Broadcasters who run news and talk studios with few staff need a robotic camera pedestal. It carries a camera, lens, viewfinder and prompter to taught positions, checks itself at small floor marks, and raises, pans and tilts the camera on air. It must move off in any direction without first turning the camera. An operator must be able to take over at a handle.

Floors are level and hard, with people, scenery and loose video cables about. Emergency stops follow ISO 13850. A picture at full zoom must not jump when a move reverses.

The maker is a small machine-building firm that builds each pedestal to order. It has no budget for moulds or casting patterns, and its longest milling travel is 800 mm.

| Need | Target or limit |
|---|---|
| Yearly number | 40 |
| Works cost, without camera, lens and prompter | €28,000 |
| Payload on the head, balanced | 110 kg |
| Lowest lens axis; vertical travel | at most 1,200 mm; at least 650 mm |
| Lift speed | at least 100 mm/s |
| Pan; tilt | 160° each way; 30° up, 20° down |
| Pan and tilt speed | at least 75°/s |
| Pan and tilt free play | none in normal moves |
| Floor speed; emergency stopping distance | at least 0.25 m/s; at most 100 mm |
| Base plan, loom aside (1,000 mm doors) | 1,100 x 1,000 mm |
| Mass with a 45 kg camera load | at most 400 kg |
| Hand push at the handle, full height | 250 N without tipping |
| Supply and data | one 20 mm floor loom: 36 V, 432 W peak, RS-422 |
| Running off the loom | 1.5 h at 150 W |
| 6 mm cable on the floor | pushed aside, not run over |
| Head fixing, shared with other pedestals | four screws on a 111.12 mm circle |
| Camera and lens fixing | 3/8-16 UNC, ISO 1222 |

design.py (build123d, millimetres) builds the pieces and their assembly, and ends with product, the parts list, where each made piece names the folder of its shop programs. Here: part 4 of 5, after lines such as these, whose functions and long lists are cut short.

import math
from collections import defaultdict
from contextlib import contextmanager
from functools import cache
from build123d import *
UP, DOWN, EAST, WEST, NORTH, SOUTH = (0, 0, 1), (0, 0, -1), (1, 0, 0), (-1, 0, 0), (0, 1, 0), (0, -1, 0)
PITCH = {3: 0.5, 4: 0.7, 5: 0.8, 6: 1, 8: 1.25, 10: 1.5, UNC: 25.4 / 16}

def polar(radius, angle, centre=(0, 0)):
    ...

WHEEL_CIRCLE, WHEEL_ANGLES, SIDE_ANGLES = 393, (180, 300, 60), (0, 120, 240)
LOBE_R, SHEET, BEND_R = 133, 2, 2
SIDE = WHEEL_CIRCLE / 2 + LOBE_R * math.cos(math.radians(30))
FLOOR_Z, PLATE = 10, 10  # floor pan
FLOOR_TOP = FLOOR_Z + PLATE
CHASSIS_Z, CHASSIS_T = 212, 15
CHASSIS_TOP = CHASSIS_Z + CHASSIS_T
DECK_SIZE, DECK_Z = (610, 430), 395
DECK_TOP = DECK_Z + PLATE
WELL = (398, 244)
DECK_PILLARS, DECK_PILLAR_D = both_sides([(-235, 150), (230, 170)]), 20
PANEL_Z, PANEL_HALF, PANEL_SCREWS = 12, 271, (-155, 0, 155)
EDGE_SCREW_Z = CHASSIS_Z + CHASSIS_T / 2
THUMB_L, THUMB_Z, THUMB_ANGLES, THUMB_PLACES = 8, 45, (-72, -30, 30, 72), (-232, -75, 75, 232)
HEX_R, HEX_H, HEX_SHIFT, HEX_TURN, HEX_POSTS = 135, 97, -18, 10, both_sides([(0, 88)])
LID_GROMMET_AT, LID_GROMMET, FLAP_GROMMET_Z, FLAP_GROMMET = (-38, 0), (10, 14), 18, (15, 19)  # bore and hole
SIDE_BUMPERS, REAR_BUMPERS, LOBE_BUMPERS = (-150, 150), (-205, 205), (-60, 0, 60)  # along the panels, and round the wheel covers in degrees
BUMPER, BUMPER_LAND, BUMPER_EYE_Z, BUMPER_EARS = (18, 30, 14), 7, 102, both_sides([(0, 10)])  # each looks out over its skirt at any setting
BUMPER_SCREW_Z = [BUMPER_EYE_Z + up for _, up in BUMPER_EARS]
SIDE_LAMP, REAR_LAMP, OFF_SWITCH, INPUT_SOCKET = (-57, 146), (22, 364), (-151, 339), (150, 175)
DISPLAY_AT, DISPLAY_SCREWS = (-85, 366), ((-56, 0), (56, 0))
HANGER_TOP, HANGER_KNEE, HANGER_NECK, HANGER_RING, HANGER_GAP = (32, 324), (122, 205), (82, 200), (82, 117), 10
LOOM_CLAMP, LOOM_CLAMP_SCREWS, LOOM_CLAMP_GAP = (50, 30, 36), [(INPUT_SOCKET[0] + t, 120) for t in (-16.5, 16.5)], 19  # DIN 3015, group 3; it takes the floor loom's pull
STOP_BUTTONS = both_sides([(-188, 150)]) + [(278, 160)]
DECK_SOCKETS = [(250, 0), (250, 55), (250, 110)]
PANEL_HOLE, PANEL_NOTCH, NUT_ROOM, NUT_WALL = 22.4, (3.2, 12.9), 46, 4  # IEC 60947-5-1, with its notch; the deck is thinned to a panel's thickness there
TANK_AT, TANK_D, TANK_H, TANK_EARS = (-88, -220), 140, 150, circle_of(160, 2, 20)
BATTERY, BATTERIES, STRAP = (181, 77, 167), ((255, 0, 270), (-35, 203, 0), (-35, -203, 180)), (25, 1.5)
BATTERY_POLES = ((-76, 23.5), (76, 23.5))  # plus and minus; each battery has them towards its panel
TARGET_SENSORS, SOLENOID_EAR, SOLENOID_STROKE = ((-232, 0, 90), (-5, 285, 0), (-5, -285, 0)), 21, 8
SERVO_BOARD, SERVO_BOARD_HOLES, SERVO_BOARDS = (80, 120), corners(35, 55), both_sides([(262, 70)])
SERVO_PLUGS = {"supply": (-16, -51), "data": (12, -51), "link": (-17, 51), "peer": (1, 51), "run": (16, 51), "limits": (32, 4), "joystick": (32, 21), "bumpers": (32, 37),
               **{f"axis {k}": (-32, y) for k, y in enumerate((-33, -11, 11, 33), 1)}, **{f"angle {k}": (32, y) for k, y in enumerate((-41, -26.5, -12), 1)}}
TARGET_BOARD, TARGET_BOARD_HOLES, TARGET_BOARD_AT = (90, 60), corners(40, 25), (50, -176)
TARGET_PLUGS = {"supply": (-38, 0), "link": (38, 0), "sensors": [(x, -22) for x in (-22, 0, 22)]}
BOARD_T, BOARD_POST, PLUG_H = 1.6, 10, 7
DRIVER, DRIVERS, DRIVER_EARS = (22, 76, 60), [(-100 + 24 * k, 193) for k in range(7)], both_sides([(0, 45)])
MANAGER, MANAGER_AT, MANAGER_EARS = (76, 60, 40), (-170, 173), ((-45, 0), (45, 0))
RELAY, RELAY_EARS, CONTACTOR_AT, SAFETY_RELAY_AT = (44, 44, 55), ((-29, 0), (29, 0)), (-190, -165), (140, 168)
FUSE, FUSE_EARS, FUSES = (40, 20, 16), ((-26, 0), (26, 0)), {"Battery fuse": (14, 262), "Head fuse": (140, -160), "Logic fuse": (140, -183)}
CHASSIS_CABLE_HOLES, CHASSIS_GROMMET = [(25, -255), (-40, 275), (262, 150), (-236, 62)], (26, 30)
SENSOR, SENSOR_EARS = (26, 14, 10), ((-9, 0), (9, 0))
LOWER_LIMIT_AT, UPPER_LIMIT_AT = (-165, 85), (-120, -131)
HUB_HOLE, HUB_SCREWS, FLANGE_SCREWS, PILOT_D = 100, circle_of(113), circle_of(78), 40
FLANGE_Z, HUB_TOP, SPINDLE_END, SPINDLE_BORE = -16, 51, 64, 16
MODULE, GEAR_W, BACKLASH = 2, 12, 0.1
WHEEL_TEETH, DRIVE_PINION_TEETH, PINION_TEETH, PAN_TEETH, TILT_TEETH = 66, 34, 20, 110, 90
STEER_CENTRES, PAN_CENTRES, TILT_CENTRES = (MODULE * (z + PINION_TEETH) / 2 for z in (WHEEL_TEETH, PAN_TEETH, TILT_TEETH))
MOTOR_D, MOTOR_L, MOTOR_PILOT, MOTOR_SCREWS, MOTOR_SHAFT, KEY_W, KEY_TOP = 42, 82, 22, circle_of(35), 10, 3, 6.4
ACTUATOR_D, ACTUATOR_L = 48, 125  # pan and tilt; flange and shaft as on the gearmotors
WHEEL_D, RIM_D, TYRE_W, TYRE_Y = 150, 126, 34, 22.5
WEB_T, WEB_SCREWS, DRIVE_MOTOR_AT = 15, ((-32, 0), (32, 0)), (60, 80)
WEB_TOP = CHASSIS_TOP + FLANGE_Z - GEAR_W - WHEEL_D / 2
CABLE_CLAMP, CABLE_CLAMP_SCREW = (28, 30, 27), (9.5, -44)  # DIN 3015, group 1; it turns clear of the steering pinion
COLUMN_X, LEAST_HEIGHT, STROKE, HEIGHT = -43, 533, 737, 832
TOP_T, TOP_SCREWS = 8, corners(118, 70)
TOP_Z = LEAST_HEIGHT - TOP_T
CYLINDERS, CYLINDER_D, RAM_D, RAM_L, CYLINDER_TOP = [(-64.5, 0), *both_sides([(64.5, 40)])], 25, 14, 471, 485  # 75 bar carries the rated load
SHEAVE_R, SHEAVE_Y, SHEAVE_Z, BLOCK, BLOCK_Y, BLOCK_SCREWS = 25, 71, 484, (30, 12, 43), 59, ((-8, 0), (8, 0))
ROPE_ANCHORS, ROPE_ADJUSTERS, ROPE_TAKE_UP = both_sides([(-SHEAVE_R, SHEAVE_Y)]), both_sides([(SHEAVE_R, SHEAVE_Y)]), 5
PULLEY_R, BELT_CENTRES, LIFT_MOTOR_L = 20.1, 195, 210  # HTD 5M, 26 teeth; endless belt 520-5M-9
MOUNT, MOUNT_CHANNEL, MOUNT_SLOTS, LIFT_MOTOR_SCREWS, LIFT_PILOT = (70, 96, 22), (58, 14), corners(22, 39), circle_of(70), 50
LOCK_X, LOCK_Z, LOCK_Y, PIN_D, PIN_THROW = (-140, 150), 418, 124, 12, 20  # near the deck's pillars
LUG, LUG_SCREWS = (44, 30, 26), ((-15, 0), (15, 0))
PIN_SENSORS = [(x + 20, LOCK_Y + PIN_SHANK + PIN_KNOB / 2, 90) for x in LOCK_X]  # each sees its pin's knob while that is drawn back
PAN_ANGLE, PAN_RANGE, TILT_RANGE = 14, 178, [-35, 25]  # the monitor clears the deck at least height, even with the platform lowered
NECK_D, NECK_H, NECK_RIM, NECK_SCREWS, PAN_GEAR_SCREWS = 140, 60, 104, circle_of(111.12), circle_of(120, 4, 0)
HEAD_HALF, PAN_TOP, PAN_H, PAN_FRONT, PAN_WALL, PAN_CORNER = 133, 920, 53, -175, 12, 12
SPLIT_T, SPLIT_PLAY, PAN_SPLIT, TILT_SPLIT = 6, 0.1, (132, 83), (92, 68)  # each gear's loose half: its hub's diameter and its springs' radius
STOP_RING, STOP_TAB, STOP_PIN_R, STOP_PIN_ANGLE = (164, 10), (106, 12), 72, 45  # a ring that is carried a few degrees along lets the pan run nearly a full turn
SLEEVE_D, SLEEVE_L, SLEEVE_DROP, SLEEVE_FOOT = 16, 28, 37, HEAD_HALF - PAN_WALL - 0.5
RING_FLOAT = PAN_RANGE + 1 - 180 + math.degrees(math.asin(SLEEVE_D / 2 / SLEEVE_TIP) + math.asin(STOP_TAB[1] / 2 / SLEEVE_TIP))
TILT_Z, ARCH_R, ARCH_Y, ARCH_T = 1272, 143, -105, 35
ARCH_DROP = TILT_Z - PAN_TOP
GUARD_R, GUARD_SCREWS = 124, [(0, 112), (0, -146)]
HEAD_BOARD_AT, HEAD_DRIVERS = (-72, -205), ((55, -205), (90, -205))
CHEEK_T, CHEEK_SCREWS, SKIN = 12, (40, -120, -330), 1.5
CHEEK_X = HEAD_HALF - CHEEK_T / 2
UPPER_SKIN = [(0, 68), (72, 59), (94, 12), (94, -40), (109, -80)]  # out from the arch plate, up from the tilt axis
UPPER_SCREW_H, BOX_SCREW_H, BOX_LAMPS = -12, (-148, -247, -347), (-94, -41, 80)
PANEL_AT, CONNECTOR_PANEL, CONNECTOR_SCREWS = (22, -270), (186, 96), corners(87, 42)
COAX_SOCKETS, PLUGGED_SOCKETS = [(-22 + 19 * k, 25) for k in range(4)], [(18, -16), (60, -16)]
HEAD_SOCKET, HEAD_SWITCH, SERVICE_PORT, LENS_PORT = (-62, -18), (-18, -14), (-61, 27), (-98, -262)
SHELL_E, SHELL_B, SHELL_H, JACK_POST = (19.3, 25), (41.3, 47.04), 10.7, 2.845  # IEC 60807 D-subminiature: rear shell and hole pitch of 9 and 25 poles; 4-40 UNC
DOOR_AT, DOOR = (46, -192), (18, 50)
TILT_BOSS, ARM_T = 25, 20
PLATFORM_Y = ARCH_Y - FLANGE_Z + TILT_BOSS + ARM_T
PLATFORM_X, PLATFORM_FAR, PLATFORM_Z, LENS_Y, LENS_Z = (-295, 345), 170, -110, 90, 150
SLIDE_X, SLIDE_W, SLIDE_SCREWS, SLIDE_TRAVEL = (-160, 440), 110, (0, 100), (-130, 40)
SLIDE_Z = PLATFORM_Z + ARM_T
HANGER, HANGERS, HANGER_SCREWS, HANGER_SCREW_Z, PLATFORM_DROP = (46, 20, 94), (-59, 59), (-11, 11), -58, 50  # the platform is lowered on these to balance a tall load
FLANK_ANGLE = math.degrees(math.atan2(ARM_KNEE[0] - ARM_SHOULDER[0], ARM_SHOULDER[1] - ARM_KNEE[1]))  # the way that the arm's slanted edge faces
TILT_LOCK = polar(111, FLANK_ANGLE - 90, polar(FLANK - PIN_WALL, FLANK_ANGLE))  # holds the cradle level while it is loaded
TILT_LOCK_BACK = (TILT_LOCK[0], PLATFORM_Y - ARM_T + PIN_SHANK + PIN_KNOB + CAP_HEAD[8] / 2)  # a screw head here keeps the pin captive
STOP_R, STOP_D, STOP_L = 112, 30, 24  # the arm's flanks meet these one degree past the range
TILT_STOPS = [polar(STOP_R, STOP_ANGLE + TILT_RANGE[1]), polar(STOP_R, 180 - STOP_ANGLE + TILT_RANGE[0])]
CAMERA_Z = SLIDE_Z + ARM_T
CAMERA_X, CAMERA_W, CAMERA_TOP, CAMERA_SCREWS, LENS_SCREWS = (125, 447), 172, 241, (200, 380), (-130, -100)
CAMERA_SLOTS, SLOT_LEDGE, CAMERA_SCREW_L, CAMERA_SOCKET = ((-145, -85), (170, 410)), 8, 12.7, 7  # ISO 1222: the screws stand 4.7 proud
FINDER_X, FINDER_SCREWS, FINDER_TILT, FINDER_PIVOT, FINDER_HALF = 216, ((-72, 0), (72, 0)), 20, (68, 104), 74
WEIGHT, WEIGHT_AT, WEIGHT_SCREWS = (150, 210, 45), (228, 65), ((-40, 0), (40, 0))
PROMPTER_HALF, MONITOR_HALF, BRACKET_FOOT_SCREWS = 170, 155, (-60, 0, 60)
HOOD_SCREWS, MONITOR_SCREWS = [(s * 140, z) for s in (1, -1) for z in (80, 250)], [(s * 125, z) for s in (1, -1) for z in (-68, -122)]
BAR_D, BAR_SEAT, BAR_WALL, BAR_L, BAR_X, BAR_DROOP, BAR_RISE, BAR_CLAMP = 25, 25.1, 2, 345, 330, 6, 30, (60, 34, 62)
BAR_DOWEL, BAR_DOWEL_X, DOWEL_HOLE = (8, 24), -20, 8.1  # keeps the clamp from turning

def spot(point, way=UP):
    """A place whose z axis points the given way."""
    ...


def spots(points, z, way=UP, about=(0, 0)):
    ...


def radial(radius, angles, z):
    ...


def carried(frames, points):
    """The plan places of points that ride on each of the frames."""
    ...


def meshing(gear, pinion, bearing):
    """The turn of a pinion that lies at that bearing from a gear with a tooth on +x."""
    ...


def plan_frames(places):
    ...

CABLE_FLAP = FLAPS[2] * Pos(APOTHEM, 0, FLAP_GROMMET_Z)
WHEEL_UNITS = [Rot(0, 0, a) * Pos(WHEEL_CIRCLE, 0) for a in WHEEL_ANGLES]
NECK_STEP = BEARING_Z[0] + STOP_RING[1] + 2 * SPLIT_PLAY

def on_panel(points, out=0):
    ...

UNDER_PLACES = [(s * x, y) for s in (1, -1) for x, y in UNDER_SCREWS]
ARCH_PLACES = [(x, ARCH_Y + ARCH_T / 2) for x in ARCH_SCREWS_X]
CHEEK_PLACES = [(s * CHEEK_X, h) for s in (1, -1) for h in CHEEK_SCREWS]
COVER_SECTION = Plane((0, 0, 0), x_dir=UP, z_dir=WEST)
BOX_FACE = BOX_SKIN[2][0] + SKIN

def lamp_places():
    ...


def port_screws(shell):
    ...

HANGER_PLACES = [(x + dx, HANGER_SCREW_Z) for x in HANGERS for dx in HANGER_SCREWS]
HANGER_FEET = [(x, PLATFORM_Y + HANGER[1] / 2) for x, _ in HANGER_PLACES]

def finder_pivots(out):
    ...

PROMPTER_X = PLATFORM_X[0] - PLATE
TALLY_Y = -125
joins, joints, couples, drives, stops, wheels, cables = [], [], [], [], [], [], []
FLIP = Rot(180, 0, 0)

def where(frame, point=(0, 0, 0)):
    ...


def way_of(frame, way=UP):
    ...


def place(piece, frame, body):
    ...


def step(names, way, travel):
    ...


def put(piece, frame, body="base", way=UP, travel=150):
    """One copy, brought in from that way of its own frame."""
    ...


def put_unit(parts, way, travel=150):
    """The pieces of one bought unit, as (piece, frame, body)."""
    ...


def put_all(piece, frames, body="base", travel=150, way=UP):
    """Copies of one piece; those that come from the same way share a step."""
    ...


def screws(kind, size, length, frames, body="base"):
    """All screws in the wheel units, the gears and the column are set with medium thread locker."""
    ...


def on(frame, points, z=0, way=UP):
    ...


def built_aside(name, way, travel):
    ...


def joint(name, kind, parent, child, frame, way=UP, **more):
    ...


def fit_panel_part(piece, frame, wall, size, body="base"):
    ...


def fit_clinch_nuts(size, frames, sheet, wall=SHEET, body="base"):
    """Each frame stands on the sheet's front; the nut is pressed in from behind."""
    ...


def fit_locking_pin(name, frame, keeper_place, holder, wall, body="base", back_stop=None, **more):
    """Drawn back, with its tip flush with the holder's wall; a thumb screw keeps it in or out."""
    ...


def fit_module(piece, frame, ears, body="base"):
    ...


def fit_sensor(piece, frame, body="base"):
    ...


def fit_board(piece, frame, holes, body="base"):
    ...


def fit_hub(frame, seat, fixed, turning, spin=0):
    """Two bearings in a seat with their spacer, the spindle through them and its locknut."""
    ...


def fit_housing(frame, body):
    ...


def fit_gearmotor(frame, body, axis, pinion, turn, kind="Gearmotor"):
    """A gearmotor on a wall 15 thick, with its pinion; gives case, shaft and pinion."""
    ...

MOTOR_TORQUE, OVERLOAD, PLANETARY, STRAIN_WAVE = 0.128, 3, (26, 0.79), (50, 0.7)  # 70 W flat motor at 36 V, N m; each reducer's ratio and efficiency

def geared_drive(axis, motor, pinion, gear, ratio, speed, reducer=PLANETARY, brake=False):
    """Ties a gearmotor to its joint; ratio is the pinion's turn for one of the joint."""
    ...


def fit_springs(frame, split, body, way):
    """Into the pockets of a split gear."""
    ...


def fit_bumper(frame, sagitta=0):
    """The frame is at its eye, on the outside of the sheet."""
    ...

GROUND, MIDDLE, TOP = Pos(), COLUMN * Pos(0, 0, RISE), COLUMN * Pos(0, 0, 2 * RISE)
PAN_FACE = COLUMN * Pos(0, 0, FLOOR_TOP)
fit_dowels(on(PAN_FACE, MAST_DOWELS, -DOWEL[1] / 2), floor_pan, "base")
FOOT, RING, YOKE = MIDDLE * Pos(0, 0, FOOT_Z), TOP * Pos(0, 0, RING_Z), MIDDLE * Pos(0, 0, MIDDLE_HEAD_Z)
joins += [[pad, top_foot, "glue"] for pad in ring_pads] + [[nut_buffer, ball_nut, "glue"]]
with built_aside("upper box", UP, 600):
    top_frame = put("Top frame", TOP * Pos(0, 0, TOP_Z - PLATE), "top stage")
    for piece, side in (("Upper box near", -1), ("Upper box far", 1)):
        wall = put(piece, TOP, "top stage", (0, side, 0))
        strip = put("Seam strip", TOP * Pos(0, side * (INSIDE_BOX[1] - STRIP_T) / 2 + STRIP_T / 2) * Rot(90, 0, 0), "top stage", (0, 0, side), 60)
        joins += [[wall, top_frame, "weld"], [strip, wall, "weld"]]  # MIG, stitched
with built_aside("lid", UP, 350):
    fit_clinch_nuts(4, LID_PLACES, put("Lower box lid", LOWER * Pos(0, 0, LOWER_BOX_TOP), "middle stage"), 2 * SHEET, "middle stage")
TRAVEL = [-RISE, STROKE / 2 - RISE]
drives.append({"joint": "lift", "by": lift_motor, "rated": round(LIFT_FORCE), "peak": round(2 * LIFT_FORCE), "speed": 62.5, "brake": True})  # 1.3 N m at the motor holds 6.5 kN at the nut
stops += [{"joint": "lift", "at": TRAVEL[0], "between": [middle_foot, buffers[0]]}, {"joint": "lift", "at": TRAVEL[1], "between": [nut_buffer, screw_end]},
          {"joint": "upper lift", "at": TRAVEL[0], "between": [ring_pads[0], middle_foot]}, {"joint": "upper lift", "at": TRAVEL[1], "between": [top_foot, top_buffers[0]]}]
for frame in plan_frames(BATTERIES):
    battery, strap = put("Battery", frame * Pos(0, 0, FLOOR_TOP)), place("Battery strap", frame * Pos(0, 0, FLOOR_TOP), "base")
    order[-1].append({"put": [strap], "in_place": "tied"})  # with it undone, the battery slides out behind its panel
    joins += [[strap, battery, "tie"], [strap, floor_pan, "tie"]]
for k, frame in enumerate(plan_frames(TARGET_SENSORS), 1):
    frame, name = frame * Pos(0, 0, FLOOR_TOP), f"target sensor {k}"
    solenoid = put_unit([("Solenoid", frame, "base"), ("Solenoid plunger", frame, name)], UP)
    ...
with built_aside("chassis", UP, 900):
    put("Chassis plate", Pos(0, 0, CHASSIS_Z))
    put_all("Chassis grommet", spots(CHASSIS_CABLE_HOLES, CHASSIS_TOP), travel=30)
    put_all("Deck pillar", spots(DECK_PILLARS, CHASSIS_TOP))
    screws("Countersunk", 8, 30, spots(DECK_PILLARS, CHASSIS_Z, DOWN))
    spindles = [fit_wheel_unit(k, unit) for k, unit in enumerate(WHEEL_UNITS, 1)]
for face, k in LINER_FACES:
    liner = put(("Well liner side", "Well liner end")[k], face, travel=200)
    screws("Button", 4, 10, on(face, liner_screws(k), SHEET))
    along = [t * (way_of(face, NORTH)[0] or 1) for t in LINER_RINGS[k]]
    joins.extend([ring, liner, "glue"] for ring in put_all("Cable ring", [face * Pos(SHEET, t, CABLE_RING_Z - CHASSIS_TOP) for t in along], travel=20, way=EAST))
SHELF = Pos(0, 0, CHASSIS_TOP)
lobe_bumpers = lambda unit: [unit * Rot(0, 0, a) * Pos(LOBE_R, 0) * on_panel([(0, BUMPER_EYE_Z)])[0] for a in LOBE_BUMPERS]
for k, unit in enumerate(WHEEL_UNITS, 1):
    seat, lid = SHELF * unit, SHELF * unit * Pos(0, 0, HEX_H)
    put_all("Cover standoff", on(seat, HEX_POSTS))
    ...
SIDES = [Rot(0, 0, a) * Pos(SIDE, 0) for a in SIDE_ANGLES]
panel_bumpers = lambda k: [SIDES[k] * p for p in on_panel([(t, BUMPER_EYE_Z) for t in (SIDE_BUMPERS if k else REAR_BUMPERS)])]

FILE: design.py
for k, side in enumerate(SIDES):
    face = lambda points, out=0: [side * p for p in on_panel(points, out)]
    with built_aside(f"panel {k + 1}", way_of(side, EAST), 200):
        panel = put("Side panel" if k else "Rear panel", side)
        fit_clinch_nuts(4, face([(t, THUMB_Z) for t in THUMB_PLACES] + ([] if k else [HANGER_TOP, HANGER_KNEE])), panel)
        for frame in panel_bumpers(k):
            fit_bumper(frame)
        fit_panel_part("Amber lamp" if k else "Reset button", face([SIDE_LAMP if k else REAR_LAMP])[0], SHEET, 8)
        if not k:
            fit_panel_part("Toggle switch", face([OFF_SWITCH])[0], SHEET, 8)
            fit_panel_part("Round socket", face([INPUT_SOCKET])[0], SHEET, 22)
            fit_clinch_nuts(3, on(face([DISPLAY_AT])[0], DISPLAY_SCREWS), panel)
            put("Charge display", face([DISPLAY_AT])[0])
            screws("Button", 3, 8, on(face([DISPLAY_AT])[0], DISPLAY_SCREWS, 3))
            put_all("Hanger spacer", face([HANGER_TOP, HANGER_KNEE]), travel=20)
            put("Loom hanger", face([(0, 0)], HANGER_GAP)[0])
            screws("Button", 4, 20, face([HANGER_TOP, HANGER_KNEE], HANGER_GAP + 3))
    screws("Button", 5, 10, face([(t, EDGE_SCREW_Z) for t in PANEL_SCREWS]))
INPUT_PLUG = SIDES[0] * on_panel([INPUT_SOCKET])[0] * Rot(0, 0, -90)
put("Angle plug", INPUT_PLUG)
CLAMP_SEATS = [SIDES[0] * p for p in on_panel(LOOM_CLAMP_SCREWS)]
LOOM_GRIP = SIDES[0] * on_panel([(INPUT_SOCKET[0], LOOM_CLAMP_SCREWS[0][1])], LOOM_CLAMP_GAP)[0]
put_all("Clamp spacer", CLAMP_SEATS, travel=20)
put("Loom clamp", LOOM_GRIP)
screws("Cap", 6, 70, [seat * Pos(0, 0, LOOM_CLAMP_GAP + LOOM_CLAMP[2]) for seat in CLAMP_SEATS])
put("Front skirt", WHEEL_UNITS[0], way=EAST, travel=700)
put_all("Wheel skirt", WHEEL_UNITS[1:], way=EAST)
put("Rear skirt", SIDES[0] * Pos(SHEET, 0), way=EAST)
put_all("Thumb screw", [unit * p for unit in WHEEL_UNITS for p in radial(LOBE_R + 2 * SHEET, THUMB_ANGLES, THUMB_Z)], travel=20)
put_all("Thumb screw", [side * p for side in SIDES for p in on_panel([(t, THUMB_Z) for t in THUMB_PLACES], SHEET)], travel=20)

# The deck
with built_aside("deck", UP, 500):
    put("Deck", Pos(0, 0, DECK_Z))
    for frame in spots(STOP_BUTTONS, DECK_TOP):
        fit_panel_part("Stop button", frame, NUT_WALL, 22)
    for frame in spots(DECK_SOCKETS, DECK_TOP):
        fit_panel_part("Round socket", frame, NUT_WALL, 22)
    for frame in [Pos(*UPPER_LIMIT_AT, DECK_Z) * FLIP] + [at * Pos(0, 0, DECK_TOP) for at in plan_frames(PIN_SENSORS)]:
        fit_sensor("Limit sensor", frame)
screws("Countersunk", 8, 30, spots(DECK_PILLARS, DECK_TOP))
DECK_PLUGS = [Pos(*at, DECK_TOP) * Rot(0, 0, turn) for at, turn in zip(DECK_SOCKETS, (25, 14, 0))]
put_all("Angle plug", DECK_PLUGS)
for k, x in enumerate(LOCK_X, 1):
    frame = Pos(x, LOCK_Y + LUG[1] / 2, DECK_TOP)
    lug = put("Lock lug", frame)
    screws("Cap", 5, 35, on(frame, LUG_SCREWS, LUG[2]))
    fit_locking_pin(f"locking pin {k}", spot((x, LOCK_Y, LOCK_Z), NORTH), frame * Pos(0, 0, LOCK_Z - DECK_TOP), lug, LUG[1], after={"lift": TRAVEL[0]})

# The pan joint, on the top plate
HEAD = Rot(0, 0, PAN_ANGLE)
ROOF, PAN_HUB = HEAD * Pos(0, 0, PAN_TOP), Pos(0, 0, PAN_TOP - CHASSIS_T + FLANGE_Z) * FLIP
TILT_HUB = HEAD * Pos(0, ARCH_Y, TILT_Z) * Rot(90, 0, 0)
with built_aside("neck", UP, 200):
    neck = put("Neck", PAN_HUB, "top stage")
    fit_hub(PAN_HUB, neck, "top stage", "head", -PAN_ANGLE)
    put("Top plate", TOP * Pos(0, 0, TOP_Z), "top stage", DOWN)
    screws("Countersunk", 8, 25, spots(NECK_SCREWS, HEIGHT - TOP_T, DOWN), "top stage")
screws("Countersunk", 5, 16, on(TOP, TOP_SCREWS, LEAST_HEIGHT), "top stage")
STOP_SEAT, PAN_WHEEL = PAN_HUB * Pos(0, 0, NECK_STEP) * FLIP, Pos(0, 0, HEIGHT + NECK_H)
stop_pin = put("Dowel pin", STOP_SEAT * radial(STOP_PIN_R - BAR_DOWEL[1], [STOP_PIN_ANGLE], STOP_RING[1] / 2)[0], "top stage", travel=30)
stop_ring = put("Pan stop ring", STOP_SEAT, "stop ring")
put("Pan scissor gear", PAN_WHEEL * Pos(0, 0, SPLIT_PLAY / 2), "top stage")
fit_springs(PAN_WHEEL, PAN_SPLIT, "top stage", NORTH)
pan_gear = put("Pan gear", PAN_WHEEL, "top stage")
screws("Countersunk", 6, 25, on(PAN_WHEEL, PAN_GEAR_SCREWS, GEAR_W), "top stage")
with built_aside("head frame", UP, 200):
    put("Pan base", ROOF, "head")
    put("Arch plate", TILT_HUB, "head", NORTH)
    screws("Countersunk", 10, 40, on(ROOF, ARCH_PLACES, -CHASSIS_T, DOWN), "head")
    pan_motor, pan_pinion = fit_gearmotor(ROOF * Pos(0, -PAN_CENTRES), "head", "pan", "Pinion", meshing(PAN_TEETH, PINION_TEETH, PAN_ANGLE - 90) - PAN_ANGLE, "Head actuator")
screws("Cap", 8, 25, on(ROOF, FLANGE_SCREWS), "head")
stop_sleeve = place("Pan stop sleeve", ROOF * spot((-SLEEVE_FOOT, 0, -SLEEVE_DROP), EAST), "head")
step([stop_sleeve], DOWN, 25)
joins.append([stop_sleeve, put("Pan stop screw", ROOF * spot((-HEAD_HALF, 0, -SLEEVE_DROP), WEST), "head", travel=45), "glue"])
put("Pan under cover", ROOF * Pos(0, 0, -PAN_H - SKIN), "head", EAST)
put("Pan under cover", ROOF * Pos(0, 0, -PAN_H) * Rot(0, 180, 0), "head", EAST)
screws("Button", 3, 8, on(ROOF, UNDER_PLACES, -PAN_H - SKIN, DOWN), "head")
joint("pan", "hinge", "top stage", "head", ROOF, range=[-PAN_RANGE - PAN_ANGLE, PAN_RANGE - PAN_ANGLE])
geared_drive("pan", pan_motor, pan_pinion, pan_gear, PAN_TEETH / PINION_TEETH, 90, STRAIN_WAVE, brake=True)
joint("stop ring", "hinge", "top stage", "stop ring", STOP_SEAT, range=[-round(RING_FLOAT, 2), round(RING_FLOAT, 2)])
stops += [{"joint": "stop ring", "at": side * round(RING_FLOAT, 2), "between": [stop_ring, stop_pin]} for side in (-1, 1)]
followers = [{"joint": "stop ring", "between": [stop_ring, stop_sleeve], "pushed": True}]

# The tilt joint and the head's electrics
fit_hub(TILT_HUB, fit_housing(TILT_HUB, "head"), "head", "cradle")
tilt_motor, tilt_pinion = fit_gearmotor(TILT_HUB * Pos(0, -TILT_CENTRES), "head", "tilt", "Pinion", meshing(TILT_TEETH, PINION_TEETH, -90), "Head actuator")
TILT_WHEEL = TILT_HUB * Pos(0, 0, FLANGE_Z) * FLIP
with built_aside("tilt wheel", way_of(TILT_WHEEL), 150):
    tilt_gear = put("Tilt gear", TILT_WHEEL, "cradle")
    fit_springs(TILT_WHEEL, TILT_SPLIT, "cradle", SOUTH)
    put("Tilt scissor gear", TILT_WHEEL * Pos(0, 0, SPLIT_PLAY / 2), "cradle", DOWN)
put("Gear guard", TILT_HUB * Pos(0, 0, -ARCH_T - SKIN), "head", DOWN)
screws("Button", 3, 8, on(TILT_HUB, GUARD_SCREWS, -ARCH_T - SKIN, DOWN), "head")
put_all("Tilt stop", on(TILT_HUB, TILT_STOPS, -ARCH_T - SKIN, DOWN), "head", 40)
screws("Cap", 10, 40, on(TILT_HUB, TILT_STOPS, -ARCH_T - SKIN - STOP_L, DOWN), "head")
fit_board("Servo board", TILT_HUB * Pos(*HEAD_BOARD_AT), SERVO_BOARD_HOLES, "head")
for at in HEAD_DRIVERS:
    fit_module("Motor driver", TILT_HUB * Pos(*at), DRIVER_EARS, "head")
put_all("Cheek", [TILT_HUB * Pos(s * CHEEK_X + CHEEK_T / 2, 0) * Location(COVER_SECTION) for s in (1, -1)], "head", way=EAST)
screws("Cap", 5, 45, on(TILT_HUB, CHEEK_PLACES, -ARCH_T, DOWN), "head")
put("Tilt cover", TILT_HUB, "head")
screws("Button", 4, 10, on(TILT_HUB, [(s * CHEEK_X, UPPER_SCREW_H) for s in (1, -1)], UPPER_SKIN[2][0] + SKIN), "head")
FASCIA = TILT_HUB * Pos(0, 0, BOX_FACE)
CONNECTORS, fittings = FASCIA * Pos(*PANEL_AT, SHEET), {}
with built_aside("connector panel", way_of(FASCIA), 250):
    cover = put("Electronics cover", TILT_HUB, "head")
    fit_clinch_nuts(3, on(FASCIA * Pos(*PANEL_AT), CONNECTOR_SCREWS) + on(FASCIA * Pos(*DOOR_AT), [(0, -7)]), cover, SKIN, "head")
    put("Connector panel", FASCIA * Pos(*PANEL_AT), "head")
    screws("Button", 3, 6, on(CONNECTORS, CONNECTOR_SCREWS), "head")
    for piece, points, size in (("Coaxial socket", COAX_SOCKETS + PLUGGED_SOCKETS[:1], 8), ("Lens socket", PLUGGED_SOCKETS[1:], 8), ("Toggle switch", [HEAD_SWITCH], 8), ("Round socket", [HEAD_SOCKET], 22)):
        fittings[piece] = [fit_panel_part(piece, frame, SHEET, size, "head") for frame in on(CONNECTORS, points)]
    for frame in lamp_places():
        fit_panel_part("Amber lamp", TILT_HUB * frame, SKIN, 8, "head")
    for piece, frame, shell, wall in (("Service port", CONNECTORS * Pos(*SERVICE_PORT), SHELL_E, SHEET), ("Lens port", FASCIA * Pos(*LENS_PORT) * Rot(0, 0, 90), SHELL_B, SKIN)):
        put(piece, frame, "head")
        put_all("Jack post", [p * Rot(0, 0, 30) for p in on(frame, port_screws(shell), 1)], "head", 20)
        put_all("Jack post nut", [p * Rot(0, 0, 30) for p in on(frame, port_screws(shell), -wall, DOWN)], "head", 20)
    put("Trimmer door", FASCIA * Pos(*DOOR_AT), "head")
    screws("Button", 3, 6, on(FASCIA * Pos(*DOOR_AT), [(0, -7)], SHEET), "head")
screws("Button", 4, 10, on(FASCIA, [(s * CHEEK_X, h) for s in (1, -1) for h in BOX_SCREW_H]), "head")
HEAD_PLUG = CONNECTORS * Pos(*HEAD_SOCKET) * Rot(0, 0, -75)
put("Angle plug", HEAD_PLUG, "head")
for kind, frame in zip(("Coaxial", "Lens"), on(CONNECTORS, PLUGGED_SOCKETS)):
    joins.append([put(kind + " plug", frame, "head"), fittings[kind + " socket"][-1], "press"])  # pushed on over its spring catch

# The cradle and its load
CRADLE = HEAD * Pos(0, 0, TILT_Z)
ARM, LOAD = CRADLE * Pos(0, PLATFORM_Y) * Rot(90, 0, 0), CRADLE * Pos(0, LENS_Y)
arm = put("Cradle arm", ARM, "cradle", DOWN)
screws("Cap", 8, 55, on(ARM, FLANGE_SCREWS, 0, DOWN), "cradle")
with built_aside("platform", way_of(CRADLE, NORTH), 300):
    put("Platform", CRADLE * Pos(0, 0, PLATFORM_Z), "cradle")
    put_all("Platform hanger", [ARM * Pos(x, SLIDE_Z) for x in HANGERS], "cradle", way=NORTH)
    screws("Cap", 8, 35, on(CRADLE, HANGER_FEET, PLATFORM_Z, DOWN), "cradle")
put_all("Washer M8", on(ARM, HANGER_PLACES, -HANGER[1], DOWN), "cradle", 20)
screws("Cap", 8, 40, on(ARM, HANGER_PLACES, -HANGER[1] - 1.6, DOWN), "cradle")
joint("tilt", "hinge", "head", "cradle", TILT_HUB, range=TILT_RANGE)
geared_drive("tilt", tilt_motor, tilt_pinion, tilt_gear, -TILT_TEETH / PINION_TEETH, 90, STRAIN_WAVE, brake=True)  # 0.4 N m at the motor holds 90 N m
fit_locking_pin("tilt lock", ARM * spot((*TILT_LOCK, ARM_T), DOWN), ARM * spot((*TILT_LOCK, ARM_T / 2), (*polar(1, FLANK_ANGLE), 0)), arm, ARM_T, "cradle",
                back_stop=CRADLE * Pos(*TILT_LOCK_BACK, SLIDE_Z))
put("Counterweight", CRADLE * Pos(*WEIGHT_AT, PLATFORM_Z), "cradle", DOWN)
screws("Cap", 10, 60, on(CRADLE * Pos(*WEIGHT_AT), WEIGHT_SCREWS, PLATFORM_Z - WEIGHT[2], DOWN), "cradle")
ALONG_LENS = Location(Plane.YZ)
PROMPTER, OPTICS = LOAD * Pos(PROMPTER_X, 0) * ALONG_LENS, LOAD * Pos(0, 0, LENS_Z) * ALONG_LENS
put("Prompter bracket", PROMPTER, "cradle", DOWN)
screws("Countersunk", 8, 30, on(PROMPTER, [(y, PLATFORM_Z + ARM_T / 2) for y in BRACKET_FOOT_SCREWS], 0, DOWN), "cradle")
put("Prompter monitor", LOAD, "cradle", WEST)
put_unit([(piece, LOAD, "cradle") for piece in ("Prompter shroud", "Prompter glass", "Prompter hood", "Tally light")], UP, 600)
screws("Cap", 6, 20, on(PROMPTER, MONITOR_SCREWS + HOOD_SCREWS, PLATE), "cradle")
with built_aside("camera", UP, 600):
    put("Camera plate", LOAD * Pos(0, 0, SLIDE_Z), "cradle")
    camera = put("Camera", LOAD, "cradle")
    lens, zoom_ring, focus_ring = put_unit([("Lens", OPTICS, "cradle"), ("Zoom ring", OPTICS, "zoom ring"), ("Focus ring", OPTICS, "focus ring")], DOWN, 500)
    put_all("Camera screw", on(LOAD, [(x, 0) for x in CAMERA_SCREWS + LENS_SCREWS], CAMERA_Z - SLOT_LEDGE, DOWN), "cradle", 40)
    put("Camera cover", LOAD, "cradle", travel=400)
    FINDER = LOAD * Pos(FINDER_X, 0, CAMERA_TOP + SHEET)
    put("Viewfinder foot", FINDER, "cradle")
    screws("Cap", 6, 25, on(FINDER, FINDER_SCREWS, 12), "cradle")
    put_unit([("Viewfinder", FINDER, "cradle"), ("Viewfinder hood", FINDER, "cradle")], UP, 200)
    put_all("Finder knob", [FINDER * p for p in finder_pivots(10)], "cradle", 30)
SLIDE_CLAMPS = on(LOAD, [(x, 0) for x in SLIDE_SCREWS], PLATFORM_Z, DOWN)
put("Washer M10", SLIDE_CLAMPS[0], "cradle", travel=20)
put("Plate screw", SLIDE_CLAMPS[0] * Pos(0, 0, 4), "cradle", travel=45)
put("Plate lever", LOAD * Pos(SLIDE_SCREWS[1], 0, PLATFORM_Z) * FLIP, "cradle", travel=45)  # its short handle turns clear of the counterweight
for name, ring, turn in (("zoom", zoom_ring, 50), ("focus", focus_ring, 75)):
    joint(name, "hinge", "cradle", name + " ring", OPTICS, range=[-turn, turn])
    drives.append({"joint": name, "by": [lens, ring], "rated": 0.5, "peak": 1, "speed": 90, "brake": False})
CLAMP = CRADLE * Pos(BAR_X, PLATFORM_Y, PLATFORM_Z + ARM_T / 2) * Rot(0, BAR_DROOP, 0)
BAR = CLAMP * Pos(-BAR_CLAMP[0] / 2 - 4, -BAR_CLAMP[1] / 2, BAR_RISE)
put("Dowel pin", CLAMP * spot((BAR_DOWEL_X, BAR_DOWEL[1] / 2, 0), SOUTH), "cradle", travel=30)
put("Pan bar clamp", CLAMP, "cradle", SOUTH)
put("Bar lever", CLAMP * Pos(0, -BAR_CLAMP[1], 0) * Rot(90, 0, 0) * Rot(0, 0, -65), "cradle")
pan_bar = put("Pan bar", BAR * Rot(0, 90, 0), "cradle")
screws("Set", 6, 10, on(CLAMP, [(x, -BAR_CLAMP[1] / 2) for x in (-16, 16)], BAR_RISE + BAR_D / 2 + 10), "cradle")
CONTROLLER = BAR * Pos(225, 0)
put("Bar controller", CONTROLLER, "cradle", EAST, 250)
joins.append([put("Bar end plug", BAR * Pos(BAR_L, 0) * Rot(0, 90, 0), "cradle", travel=20), pan_bar, "press"])
put("Clamp knob", CONTROLLER * Pos(49, 0, -BAR_D / 2 - 10) * FLIP, "cradle")


# ---------------------------------------------------------------- cables

CABLE_BEND = 3.3  # diameters
RED, GREY_LEAD, BLUE = "#c8281e rubber", "#8a8a8e rubber", "#2850a0 rubber"


def loom(d, *legs, finish="black rubber"):
    """A cable that hangs or lies free. Each leg is a body, a frame and points in that frame."""
    cables.append({"d": d, "finish": finish, "through": [[body, where(frame, p)] for body, frame, points in legs for p in points]})

def lead(d, points, body="base", frame=GROUND, finish="black rubber"):
    """A cable that is dressed in straight runs with round corners."""
    points = [Vector(where(frame, p)) for p in points]
    ways = [(b - a).normalized() for a, b in zip(points, points[1:])]
    through = [(points[0], ways[0])]
    for corner, come, go in zip(points[1:], ways, ways[1:]):
        half = math.radians(come.get_angle(go)) / 2
        if half > 0.01:
            radius, reach = CABLE_BEND * d, CABLE_BEND * d * math.tan(half)
            through += [(corner - come * reach, come), (corner + (go - come).normalized() * (radius / math.cos(half) - radius), (come + go).normalized()), (corner + go * reach, go)]
    through.append((points[-1], ways[-1]))
    cables.append({"d": d, "finish": finish, "through": [[body, [round(v, 2) for v in p], [round(v, 4) for v in way]] for p, way in through]})


def bridge(d, start, level, plan, end, **more):
    """A lead that leaves both its ends along z and runs between them at one level; an end is a point or the points that lead from it."""
    start, end = ([p] if isinstance(p, tuple) else p for p in (start, end))
    lead(d, start + [(*p[:2], level) for p in [start[-1], *plan, end[-1]]] + end[::-1], **more)


def inside(frame, points):
    return [tuple(where(frame, p)) for p in points]


def module_socket(at, size, x=0, y=0, floor=CHASSIS_TOP):
    return at[0] + x, at[1] + y, floor + size[2] + PLUG_H


def board_socket(at, plug, floor=CHASSIS_TOP):
    return at[0] + plug[0], at[1] + plug[1], floor + BOARD_POST + BOARD_T + PLUG_H / 2


def up_through(hole, points, x=0, y=0):
    """Points under the chassis, and the corner from which a lead rises through one of its holes."""
    return points + [(hole[0] + x, hole[1] + y, points[-1][2])]


# Lift ropes and gas hoses
for side in (1, -1):
    over = [["middle stage", where(MIDDLE, (-SHEAVE_R * c, side * SHEAVE_Y, SHEAVE_Z + SHEAVE_R * s)), (round(s, 4), 0, round(c, 4))] for c, s in (polar(1, a) for a in range(0, 181, 15))]
    ends = ["base", where(PAN_FACE, (-SHEAVE_R, side * SHEAVE_Y, 24)), UP], ["top stage", where(RING, (SHEAVE_R, side * SHEAVE_Y, PLATE + ROPE_TAKE_UP + 24)), DOWN]
    cables.append({"d": 3, "finish": "steel", "through": [ends[0], *over, ends[1]]})
    lead(4, [(CYLINDERS[1][0], side * (CYLINDERS[1][1] + 7), 6), (CYLINDERS[1][0], side * 61, 6), (CYLINDERS[0][0], side * 61, 6), (CYLINDERS[0][0], side * 7, 6)], frame=PAN_FACE, finish=BLUE)
NEAR_HOLE, FAR_HOLE, REAR_HOLE, FRONT_HOLE = CHASSIS_CABLE_HOLES
HOSE_Z = FLOOR_TOP + 6
lead(4, [(TANK_AT[0] + TANK_D / 2 + 8, TANK_AT[1] - 12, CHASSIS_TOP + 30), (30, -250, CHASSIS_TOP + 30), (30, -250, HOSE_Z), (75, -250, HOSE_Z), (75, CYLINDERS[2][1], HOSE_Z),
         (COLUMN_X + CYLINDERS[2][0] + 7, CYLINDERS[2][1], HOSE_Z)], finish=BLUE)

# Two lanes run round the outside of the well's liner, through its cable rings: the inner one for thin leads, the outer one for power
(IN_X, IN_Y), (OUT_X, OUT_Y) = ([size / 2 + SHEET + out for size in WELL] for out in (6, 13))

# Supply
driver = lambda k, y: module_socket(DRIVERS[k], DRIVER, 0, y)
manager = lambda x, y: module_socket(MANAGER_AT, MANAGER, x, y)
contactor = lambda x, y: module_socket(CONTACTOR_AT, RELAY, x, y)
relay = lambda x, y: module_socket(SAFETY_RELAY_AT, RELAY, x, y)
fuse = lambda name, x: module_socket(FUSES[name + " fuse"], FUSE, x)
servo = lambda k, name: board_socket(SERVO_BOARDS[k], SERVO_PLUGS[name])
targeting = lambda plug: board_socket(TARGET_BOARD_AT, plug)
deck_socket = lambda k, x=0, y=0: (DECK_SOCKETS[k][0] + x, DECK_SOCKETS[k][1] + y, DECK_TOP - 26)
inlet = lambda y, z, hole_x, hole_y: up_through(REAR_HOLE, [(SIDE + SHEET - 26, INPUT_SOCKET[0] + y, INPUT_SOCKET[1] + z)], hole_x, hole_y)
poles = [[(*p, FLOOR_TOP + BATTERY[2] - 4) for p in carried([frame], BATTERY_POLES)] for frame in plan_frames(BATTERIES)]
UNDER_CHASSIS = CHASSIS_Z - 12
bridge(7, inlet(0, 0, -1, 0), 306, [(205, OUT_Y), (-120, OUT_Y)], manager(24, -16))
bridge(4, inlet(-6, 3, 5, -7), 280, [], servo(0, "data"), finish=GREY_LEAD)
bridge(5, inlet(0, -7, -5, -7), 292, [], deck_socket(2, -5, -4))
bridge(4, up_through(FAR_HOLE, [poles[1][0], (*poles[1][0][:2], UNDER_CHASSIS)], -7, 0), 275, [], fuse("Battery", -10), finish=RED)
bridge(4, fuse("Battery", 10), 312, [(-120, 246)], manager(12, 16), finish=RED)
bridge(4, poles[1][1], UNDER_CHASSIS, [(190, 160), (240, 135)], poles[0][0], finish=RED)  # in series: each minus to the next plus
bridge(4, poles[0][1], UNDER_CHASSIS, [(240, -135), (190, -165)], poles[2][0], finish=RED)
bridge(4, up_through(FRONT_HOLE, [poles[2][1], (*poles[2][1][:2], UNDER_CHASSIS), (-215, -165, UNDER_CHASSIS)], 6, -4), 296, [(-214, 135)], manager(-12, -16))
bridge(7, manager(-26, -16), 313, [(-OUT_X, 120), (-OUT_X, -120)], contactor(-8, 10), finish=RED)
bridge(7, contactor(8, 10), 321, [(-OUT_X, -125), (-OUT_X, 118), (-140, 190)], driver(0, 4), finish=RED)
for k in range(len(DRIVERS) - 1):  # the bus is looped from driver to driver, 2.5 mm2 each way
    bridge(3, driver(k, -4), 306, [], driver(k + 1, -12), finish=RED)
    bridge(3, driver(k, 15), 306, [], driver(k + 1, 10))
bridge(7, contactor(10, -2), 322, [(-140, -OUT_Y), (102, -OUT_Y)], fuse("Head", -10), finish=RED)
bridge(5, fuse("Head", 10), 314, [(OUT_X, -140), (OUT_X, -40)], deck_socket(0, 0, -4), finish=RED)
bridge(4, manager(0, -16), 305, [(-IN_X, IN_Y), (-IN_X, -IN_Y), (100, -IN_Y)], fuse("Logic", -10), finish=RED)
bridge(3, fuse("Logic", 8), 275, [(215, -140)], servo(1, "supply"), finish=RED)
bridge(3, servo(1, "supply"), 266, [], servo(0, "supply"), finish=RED)
bridge(3, fuse("Logic", 12), 305, [(IN_X + 3, -140), (IN_X + 3, -30)], deck_socket(0, -5, 3), finish=RED)
bridge(4, manager(-26, 16), 310, [(-IN_X, 140), (-IN_X, -IN_Y), (-20, -IN_Y)], targeting(TARGET_PLUGS["supply"]), finish=RED)
bridge(3, manager(12, -16), 333, [(-130, IN_Y), (100, IN_Y)], relay(-12, -12), finish=RED)

# Motors and encoders
WAYS_TO_DRIVERS = [[(-OUT_X, -20), (-OUT_X, 118), (-160, 200)], [(OUT_X, -140), (OUT_X, OUT_Y), (70, OUT_Y)], []]
WAYS_TO_BOARD = [[(-IN_X, -70), (-IN_X, -IN_Y), (IN_X, -IN_Y)], [(215, -135)], [(110, 205), (200, 150), (OUT_X, 110), (OUT_X, -20)]]
for k, unit in enumerate(WHEEL_UNITS):
    way_out = lambda y, z, up=0, out=24: inside(SHELF * unit * CABLE_FLAP, [(-out, y, z), (-out, y, up), (out, y, up)])
    from_rings = lambda y, drop: inside(SHELF * unit, [(-15, y, HEX_H + 22), (LID_GROMMET_AT[0], y, HEX_H + 22), (LID_GROMMET_AT[0], y, HEX_H - drop), (-70, 30 + y, HEX_H - drop - 8)])
    motor = inside(SHELF * unit, [(-STEER_CENTRES - 3, 6, MOTOR_L + 6)]) + way_out(3.3, MOTOR_L + 6 - FLAP_GROMMET_Z)
    bridge(6, motor, (329, 336, 329)[k], WAYS_TO_DRIVERS[k], driver(k, 24))
    bridge(6, from_rings(-1.8, 22) + way_out(-3.3, 42), (336, 343, 350)[k], WAYS_TO_DRIVERS[k], driver(3 + k, 24))
    bridge(3, from_rings(3, 14) + way_out(0, 50, 4.5, 16), (315, 290, 356)[k], WAYS_TO_BOARD[k], servo(1, f"angle {k + 1}"), finish=GREY_LEAD)
    centre = Pos(*polar(WHEEL_CIRCLE, WHEEL_ANGLES[k]))
    plug_y, plug_z = -WEB_T / 2 - MOTOR_L - 4, WHEEL_D / 2 + DRIVE_MOTOR_AT[1]
    clamp_z = WHEEL_D / 2 + WEB_TOP - CABLE_CLAMP[2] / 2
    lead(6, [(0, 0, CHASSIS_TOP + SPINDLE_END - 12), (0, 0, clamp_z), (0, plug_y, clamp_z), (DRIVE_MOTOR_AT[0] - 7, plug_y, plug_z)], f"carrier {k + 1}", centre)
LIFT_X, LIFT_PLUG_Z = COLUMN_X + BELT_CENTRES, FLOOR_TOP + MOUNT[2] + LIFT_MOTOR_L + 6
bridge(7, up_through(REAR_HOLE, [(LIFT_X, 9, LIFT_PLUG_Z), (LIFT_X, 54, LIFT_PLUG_Z), (LIFT_X, 54, HOSE_Z), (LIFT_X, 157, HOSE_Z)], -4, 7), 321, [(205, OUT_Y), (72, OUT_Y)], driver(6, 24))
SIGNALS = [(k, -24, 1, f"axis {k + 1}") for k in range(3)] + [(3 + k, -24, 0, f"axis {k + 1}") for k in range(4)] + [(6, -30, 0, "angle 1")]  # driver, its socket, board, plug
for level, (k, y, board, plug) in enumerate(SIGNALS):
    bridge(3, driver(k, y), 305 + 3.5 * level, [(DRIVERS[k][0] + 20, IN_Y), (IN_X, IN_Y), (IN_X, servo(board, plug)[1])], servo(board, plug), finish=GREY_LEAD)
for plug, level in (("data", 270), ("peer", 274), ("run", 278)):
    bridge(3, servo(0, plug), level, [], servo(1, plug), finish=GREY_LEAD)
bridge(4, servo(0, "link"), 345, [], deck_socket(1), finish=GREY_LEAD)
bridge(4, servo(0, "joystick"), 335, [], deck_socket(2, 3), finish=GREY_LEAD)

# Sensors and lamps
bridge(3, servo(1, "link"), 283, [(215, -132), (110, -140)], targeting(TARGET_PLUGS["link"]), finish=GREY_LEAD)
WAYS_TO_TARGETING = [[(-IN_X, 30), (-IN_X, -IN_Y), (0, -IN_Y)], [(40, IN_Y), (IN_X, IN_Y), (IN_X, -IN_Y), (70, -IN_Y)], []]
for (x, y, _), hole, level, plan, plug in zip(TARGET_SENSORS, (FRONT_HOLE, FAR_HOLE, NEAR_HOLE), (320, 362, 290), WAYS_TO_TARGETING, TARGET_PLUGS["sensors"]):
    bridge(4, up_through(hole, [(x, y, FLOOR_TOP + 60), (x, y, 130)], -4, -5), level, plan, targeting(plug))
BUMPER_TOP, bumper_side = BUMPER_EYE_Z + BUMPER[1] / 2, lambda frame, way: tuple(where(frame, (way * BUMPER[0] / 2, BUMPER_EARS[0][1], -SHEET - BUMPER[2] / 2)))
for k, angle in enumerate(SIDE_ANGLES):  # one chain, round from the rear panel and back to it, is clipped to the covers
    unit = Rot(0, 0, angle + 60) * Pos(WHEEL_CIRCLE, 0)
    chain = [panel_bumpers(k)[1], *lobe_bumpers(unit), *panel_bumpers((k + 1) % 3)[:2 if k < 2 else 1]]
    for a, b, turns in zip(chain, chain[1:], ((-90, -77), (-45, -30, -15), (15, 30, 45), (77, 90), ())):
        lead(3, [bumper_side(a, 1), *inside(unit, [(*polar(LOBE_R - BUMPER[2] / 2, t), BUMPER_SCREW_Z[0]) for t in turns]), bumper_side(b, -1)], finish=GREY_LEAD)
bridge(3, up_through(REAR_HOLE, [(SIDE - 7, REAR_BUMPERS[1], BUMPER_TOP), (SIDE - 7, REAR_BUMPERS[1], 135), (270, REAR_BUMPERS[1] - 10, 135)], 4, 9), 262, [], servo(0, "bumpers"), finish=GREY_LEAD)
for side in SIDES[1:]:
    lead(2, [(SHEET - 18, *SIDE_LAMP), (-28, *SIDE_LAMP), (-28, SIDE_BUMPERS[0], SIDE_LAMP[1]), (-7, SIDE_BUMPERS[0], BUMPER_TOP)], frame=side)
lower_limit = [(LOWER_LIMIT_AT[0], LOWER_LIMIT_AT[1] + SENSOR[1] / 2, HOSE_Z), (LOWER_LIMIT_AT[0], 106, HOSE_Z), (-205, 106, HOSE_Z)]
bridge(3, up_through(FRONT_HOLE, lower_limit, 0, 7), 337, [(-IN_X, 95), (-IN_X, IN_Y), (IN_X, IN_Y)], servo(0, "limits"), finish=GREY_LEAD)
bridge(3, (*UPPER_LIMIT_AT, DECK_Z - SENSOR[2]), 367, [(IN_X, -IN_Y), (IN_X, 30)], servo(0, "limits"), finish=GREY_LEAD)
pin_sensor = lambda k: (*PIN_SENSORS[k][:2], DECK_TOP)
bridge(3, pin_sensor(0), 368, [(-80, IN_Y), (110, IN_Y)], pin_sensor(1), finish=GREY_LEAD)
bridge(3, pin_sensor(1), 352, [(215, 135)], servo(0, "limits"), finish=GREY_LEAD)
behind = lambda at, depth, out=16: inside(SIDES[0], [(SHEET - depth, *at), (SHEET - depth - out, *at)])
bridge(3, behind(DISPLAY_AT, 8), 341, [(IN_X, -40), (IN_X, IN_Y), (-130, IN_Y)], manager(0, 16), finish=GREY_LEAD)

# The stop loop, its relay and the off switch
stop = lambda k, x: (STOP_BUTTONS[k][0] + x, STOP_BUTTONS[k][1], DECK_TOP - 48)
bridge(3, relay(12, -4), 300, [(205, 146)], inlet(6, 3, 6, 0), finish=RED)
bridge(3, relay(12, -12), 330, [(205, 142)], stop(2, 8), finish=RED)
bridge(3, stop(2, -5), 345, [(IN_X, IN_Y), (-140, IN_Y)], stop(0, 5), finish=RED)
bridge(3, stop(0, -5), 345, [(-IN_X, 120), (-IN_X, -120)], stop(1, -5), finish=RED)
bridge(3, relay(-4, -12), 349, [(170, IN_Y), (IN_X, IN_Y), (IN_X, -IN_Y), (-130, -IN_Y), (-160, -177)], contactor(10, -12), finish=RED)
bridge(3, relay(4, -12), 337, [(180, IN_Y), (IN_X, IN_Y), (IN_X, REAR_LAMP[0])], behind(REAR_LAMP, 18), finish=RED)
bridge(3, relay(12, 4), 311, [(205, 140)], servo(0, "run"), finish=RED)
bridge(3, servo(1, "run"), 350, [], deck_socket(1, 5, -4), finish=RED)
bridge(3, behind(OFF_SWITCH, 18), 359, [(IN_X, -100), (IN_X, IN_Y), (-125, IN_Y)], manager(26, 16), finish=RED)

# In the head, in the arch plate's frame
in_head = dict(body="head", frame=TILT_HUB)
head_board = lambda name: board_socket(HEAD_BOARD_AT, SERVO_PLUGS[name], 0)
head_driver = lambda k, y: module_socket(HEAD_DRIVERS[k], DRIVER, 0, y, 0)
panel_back = lambda at, depth, x=0, y=0: (PANEL_AT[0] + at[0] + x, PANEL_AT[1] + at[1] + y, BOX_FACE + SHEET - depth)
bridge(5, panel_back(HEAD_SOCKET, 26, 5), 120, [], head_driver(0, 0), finish=RED, **in_head)
bridge(4, head_driver(0, 8), 84, [], head_driver(1, -5), finish=RED, **in_head)
bridge(3, panel_back(HEAD_SOCKET, 26), 170, [], panel_back(HEAD_SWITCH, 18, -2), finish=RED, **in_head)
bridge(3, panel_back(HEAD_SWITCH, 18, 2), 150, [], head_board("supply"), finish=RED, **in_head)
bridge(4, panel_back(HEAD_SOCKET, 26, -5), 110, [], head_board("data"), finish=GREY_LEAD, **in_head)
bridge(3, panel_back(HEAD_SOCKET, 26, 0, 6), 160, [], head_board("run"), finish=RED, **in_head)
bridge(3, panel_back(SERVICE_PORT, 10), 130, [], head_board("link"), finish=GREY_LEAD, **in_head)
bridge(3, (*LENS_PORT, BOX_FACE - 10), 180, [], panel_back(PLUGGED_SOCKETS[1], 14), finish=GREY_LEAD, **in_head)
for k in (0, 1):
    bridge(3, panel_back(PLUGGED_SOCKETS[1], 14, 5 * k - 2.5), 135 + 5 * k, [], head_board(f"axis {k + 1}"), finish=GREY_LEAD, **in_head)
for a, b in zip(COAX_SOCKETS[:2] + PLUGGED_SOCKETS[:1], COAX_SOCKETS[2:] + COAX_SOCKETS[:1]):  # video is looped through
    bridge(3, panel_back(a, 14), 195 - a[0] / 2, [], panel_back(b, 14), **in_head)
PAN_PLUG, TILT_PLUG_Z = (ACTUATOR_L + 4 - ARCH_DROP, ARCH_Y + PAN_CENTRES + 7), ACTUATOR_L + 4
bridge(6, (0, *PAN_PLUG), 100, [], head_driver(0, 24), **in_head)
lead(6, [(7, -TILT_CENTRES, TILT_PLUG_Z), (60, -TILT_CENTRES, TILT_PLUG_Z), (*head_driver(1, 24)[:2], TILT_PLUG_Z), head_driver(1, 24)], **in_head)
bridge(3, (-4.5, PAN_PLUG[0], PAN_PLUG[1] - 2), 70, [], head_board("angle 1"), finish=GREY_LEAD, **in_head)
bridge(3, [(-7, -TILT_CENTRES, TILT_PLUG_Z), (-36, -TILT_CENTRES, TILT_PLUG_Z)], 90, [], head_board("angle 2"), finish=GREY_LEAD, **in_head)
for k in (0, 1):
    bridge(3, head_driver(k, -24), 108 + 5 * k, [], head_board(f"axis {k + 3}"), finish=GREY_LEAD, **in_head)
for k, frame in enumerate(lamp_places()):
    back = [tuple(where(frame, (0, 0, -depth))) for depth in (18, 32)]
    bridge(2, back, 155 - 4 * k, [], head_board("bumpers"), **in_head)

# Outside: the floor loom, the head loom and its branches
FLOOR_LOOM = [(560, -110), (776, -258), (925, -373), (991, -496), (945, -609), (761, -686), (553, -677), (332, -668), (183, -742), (68, -902), (60, -1092), (137, -1209), (276, -1278), (448, -1241), (616, -1132),
              (727, -998), (885, -850), (1098, -709), (1257, -662), (1413, -734), (1482, -900), (1450, -1043), (1337, -1154), (1181, -1238), (986, -1286), (780, -1329), (574, -1419), (456, -1565), (462, -1714),
              (580, -1865), (698, -1925), (875, -1898), (1181, -1773), (1376, -1632)]
loom(20, ("base", INPUT_PLUG, [(along, 0, 37) for along in (32, 53, 74)]), ("base", GROUND, [(356, 142.5, 66), (372, 122, 40), (424, 55, 24), (500, -45, 19), (*FLOOR_LOOM[0], 18)]))
loom(36, ("base", GROUND, [(x, y, 18) for x, y in FLOOR_LOOM]), finish="#18181c fabric")
LOOM_START = (388, 0, 436)  # from here its loop is long enough for full height, pan and tilt
for plug, (y, z) in zip(DECK_PLUGS, ((-27, 466), (-2, 452), (22, 452))):
    loom(9, ("base", plug, [(32, 0, 37), (46, 0, 38)]), ("base", HEAD, [(348, y, z), LOOM_START]))
loom(24, ("base", HEAD, [LOOM_START, (402, 105, 395), (415, 265, 330), (432, 428, 268), (476, 528, 271), (524, 558, 340), (523, 505, 454)]), ("middle stage", HEAD, [(481, 330, 631)]), ("head", HEAD, [(443, 105, 835), (424, 0, 949)]),
     ("cradle", HEAD, [(420, 0, 1070), (428, 0, 1150), (446, 16, 1195), (452, 40, 1228)]), finish="#18181c fabric")
loom(10, ("head", HEAD, [(424, -10, 949), (356, -14, 829), (255, -120, 735), (164, -260, 700), (67, -372, 753), (1, -374, 830)]), ("head", HEAD_PLUG, [(64, 0, 37), (32, 0, 37)]))
coax = lambda k: ("head", CONNECTORS * Pos(*PLUGGED_SOCKETS[k]), [(0, 0, 30), (0, -8, 48), (-2, -40, 58)])
loom(5, coax(0), ("head", HEAD, [(45, -385, 836), (78, -362, 752), (167, -252, 701), (258, -112, 735), (359, -7, 829), (425, -3, 949)]), finish=GREY_LEAD)
loom(5, coax(1), ("head", HEAD, [(95, -370, 820), (150, -290, 772), (182, -190, 830), (192, -150, 950), (180, -120, 1090)]), ("cradle", HEAD, [(165, -78, 1168), (141, -26, 1196), (100, 25, 1211), (72, 62, 1244), (62, 75, 1312)]), finish=GREY_LEAD)
loom(5, ("cradle", HEAD, [(501, 30, 1316), (547, 20, 1305), (596, 10, 1255), (545, 5, 1210), (470, 5, 1200), (436, 2, 1162)]), finish=RED)
loom(6, ("cradle", LOAD, [(-575, TALLY_Y - 40, 414), (-566, -182, 400), (-540, -182, 366), (-480, -180, 313), (-405, -178, 223), (-310, -178, 120), (-282, -176, 20), (-290, -170, -40), (-315, -155, -80)]))
loom(6, ("cradle", LOAD, [(457, 60, 30), (480, 66, 20), (482, 84, -30), (440, 92, -85), (340, 90, -100), (0, 90, -100), (-200, 96, -100), (-270, 140, -100), (-305, 176, -100), (-345, 176, -100), (-365, 155, -100)]))  # to the prompter
loom(3, ("cradle", FINDER, [(-46, -60, 153), (-80, -62, 147), (-125, -70, 114), (-156, -70, 94), (-166, -72, 76), (-150, -74, 62), (-120, -78, 58), (-96, -79, 48)]))
COIL, COIL_R, COIL_PITCH, coil_legs = [Vector(where(CONTROLLER, (0, 0, -19))), *(Vector(where(HEAD, p)) for p in ((503, -20, 831), (462, 0, 639), (404, 0, 462)))], 6, 14, []
for body, start, end in zip(("cradle", "middle stage", "base"), COIL, COIL[1:]):  # the controller's coiled cord
    steps, across = 6 * round((end - start).length / COIL_PITCH), (end - start).cross(Vector(NORTH))
    coil_legs.append((body, Location(Plane(start, across, end - start)), [(*polar(COIL_R, 60 * k), (end - start).length * k / steps) for k in range(steps)]))
loom(2, *coil_legs, ("base", HEAD, [(408, 0, 452), (392, 0, 432)]))


STEEL, SHEET_STEEL, ALLOY, ALUMINIUM, SHEET_ALUMINIUM, STAINLESS = "mild steel S235", "steel DC01", "alloy steel 42CrMo4", "aluminium 6061-T6", "aluminium 5052-H32", "stainless steel 304"
STRONG_STEEL, BLACK, GREY = "structural steel S355", "#232327 paint", "#3d3d42 paint"
MADE = {  # material, finish, pieces
    (STEEL, BLACK): ["Chassis plate", "Floor pan", "Upper box near", "Upper box far", "Upper box channel", "Seam strip", "Top frame", "Counterweight"],
    (STEEL, "blackened steel"): ["Well pillar", "Deck pillar", "Loom post", "Wheel carrier", "Axle spacer", "Hub spacer", "Sheave block", "Pan stop ring"],
    (STRONG_STEEL, "blackened steel"): ["Middle foot", "Top foot", "Top collar", "Middle head"],
    (SHEET_STEEL, BLACK): ["Wheel cover", "Gear cover", "Side panel", "Rear panel", "Well liner side", "Well liner end", "Wheel skirt", "Rear skirt", "Front skirt", "Lower box near", "Lower box far", "Lower box lid"],
    (ALLOY, "blackened steel"): ["Spindle", "Axle", "Wheel gear", "Pinion", "Drive pinion", "Pan gear", "Pan scissor gear", "Tilt gear", "Tilt scissor gear"],
    (ALUMINIUM, BLACK): ["Deck", "Top plate", "Lock lug", "Pan base", "Arch plate", "Cheek", "Cradle arm", "Platform hanger", "Platform", "Camera plate", "Prompter bracket", "Pan bar clamp"],
    (ALUMINIUM, "aluminium"): ["Bearing housing", "Wheel hub", "Motor mount", "Neck", "Fixed mast", "Mast front", "Mast rear", "Mast side", "Carriage front", "Carriage rear", "Push tube", "Screw pedestal"],
    (SHEET_ALUMINIUM, BLACK): ["Pan under cover", "Gear guard", "Tilt cover", "Electronics cover", "Trimmer door"],
    (SHEET_ALUMINIUM, "aluminium"): ["Connector panel"],
    (STAINLESS, "stainless steel"): ["Loom hanger", "Locking pin", "Pan bar"],
    ("spring steel", "steel"): ["Scissor spring"],
    ("PA12", "black plastic"): ["Slip ring cap", "Gear case"],
    ("FR4", "green plastic"): ["Servo board", "Targeting board"]}
MATERIAL = {name: material for (material, _), names in MADE.items() for name in names}


def thread(male, size, start, end, pitch=None):
    """Start and end are heights on the z axis, or points."""
    start, end = ((0, 0, p) if isinstance(p, (int, float)) else p for p in (start, end))
    return {"male": male, "d": size, "pitch": pitch or PITCH[size], "from": list(start), "to": list(end)}


def tapped(size, places, depth):
    return [thread(False, size, where(p), where(p, (0, 0, -depth))) for p in places]


def bought(name, grams, finish="steel", threads=(), material="steel", **more):
    return {"bought": name, "grams": grams, "finish": finish, "material": material, **({"threads": list(threads)} if threads else {}), **more}
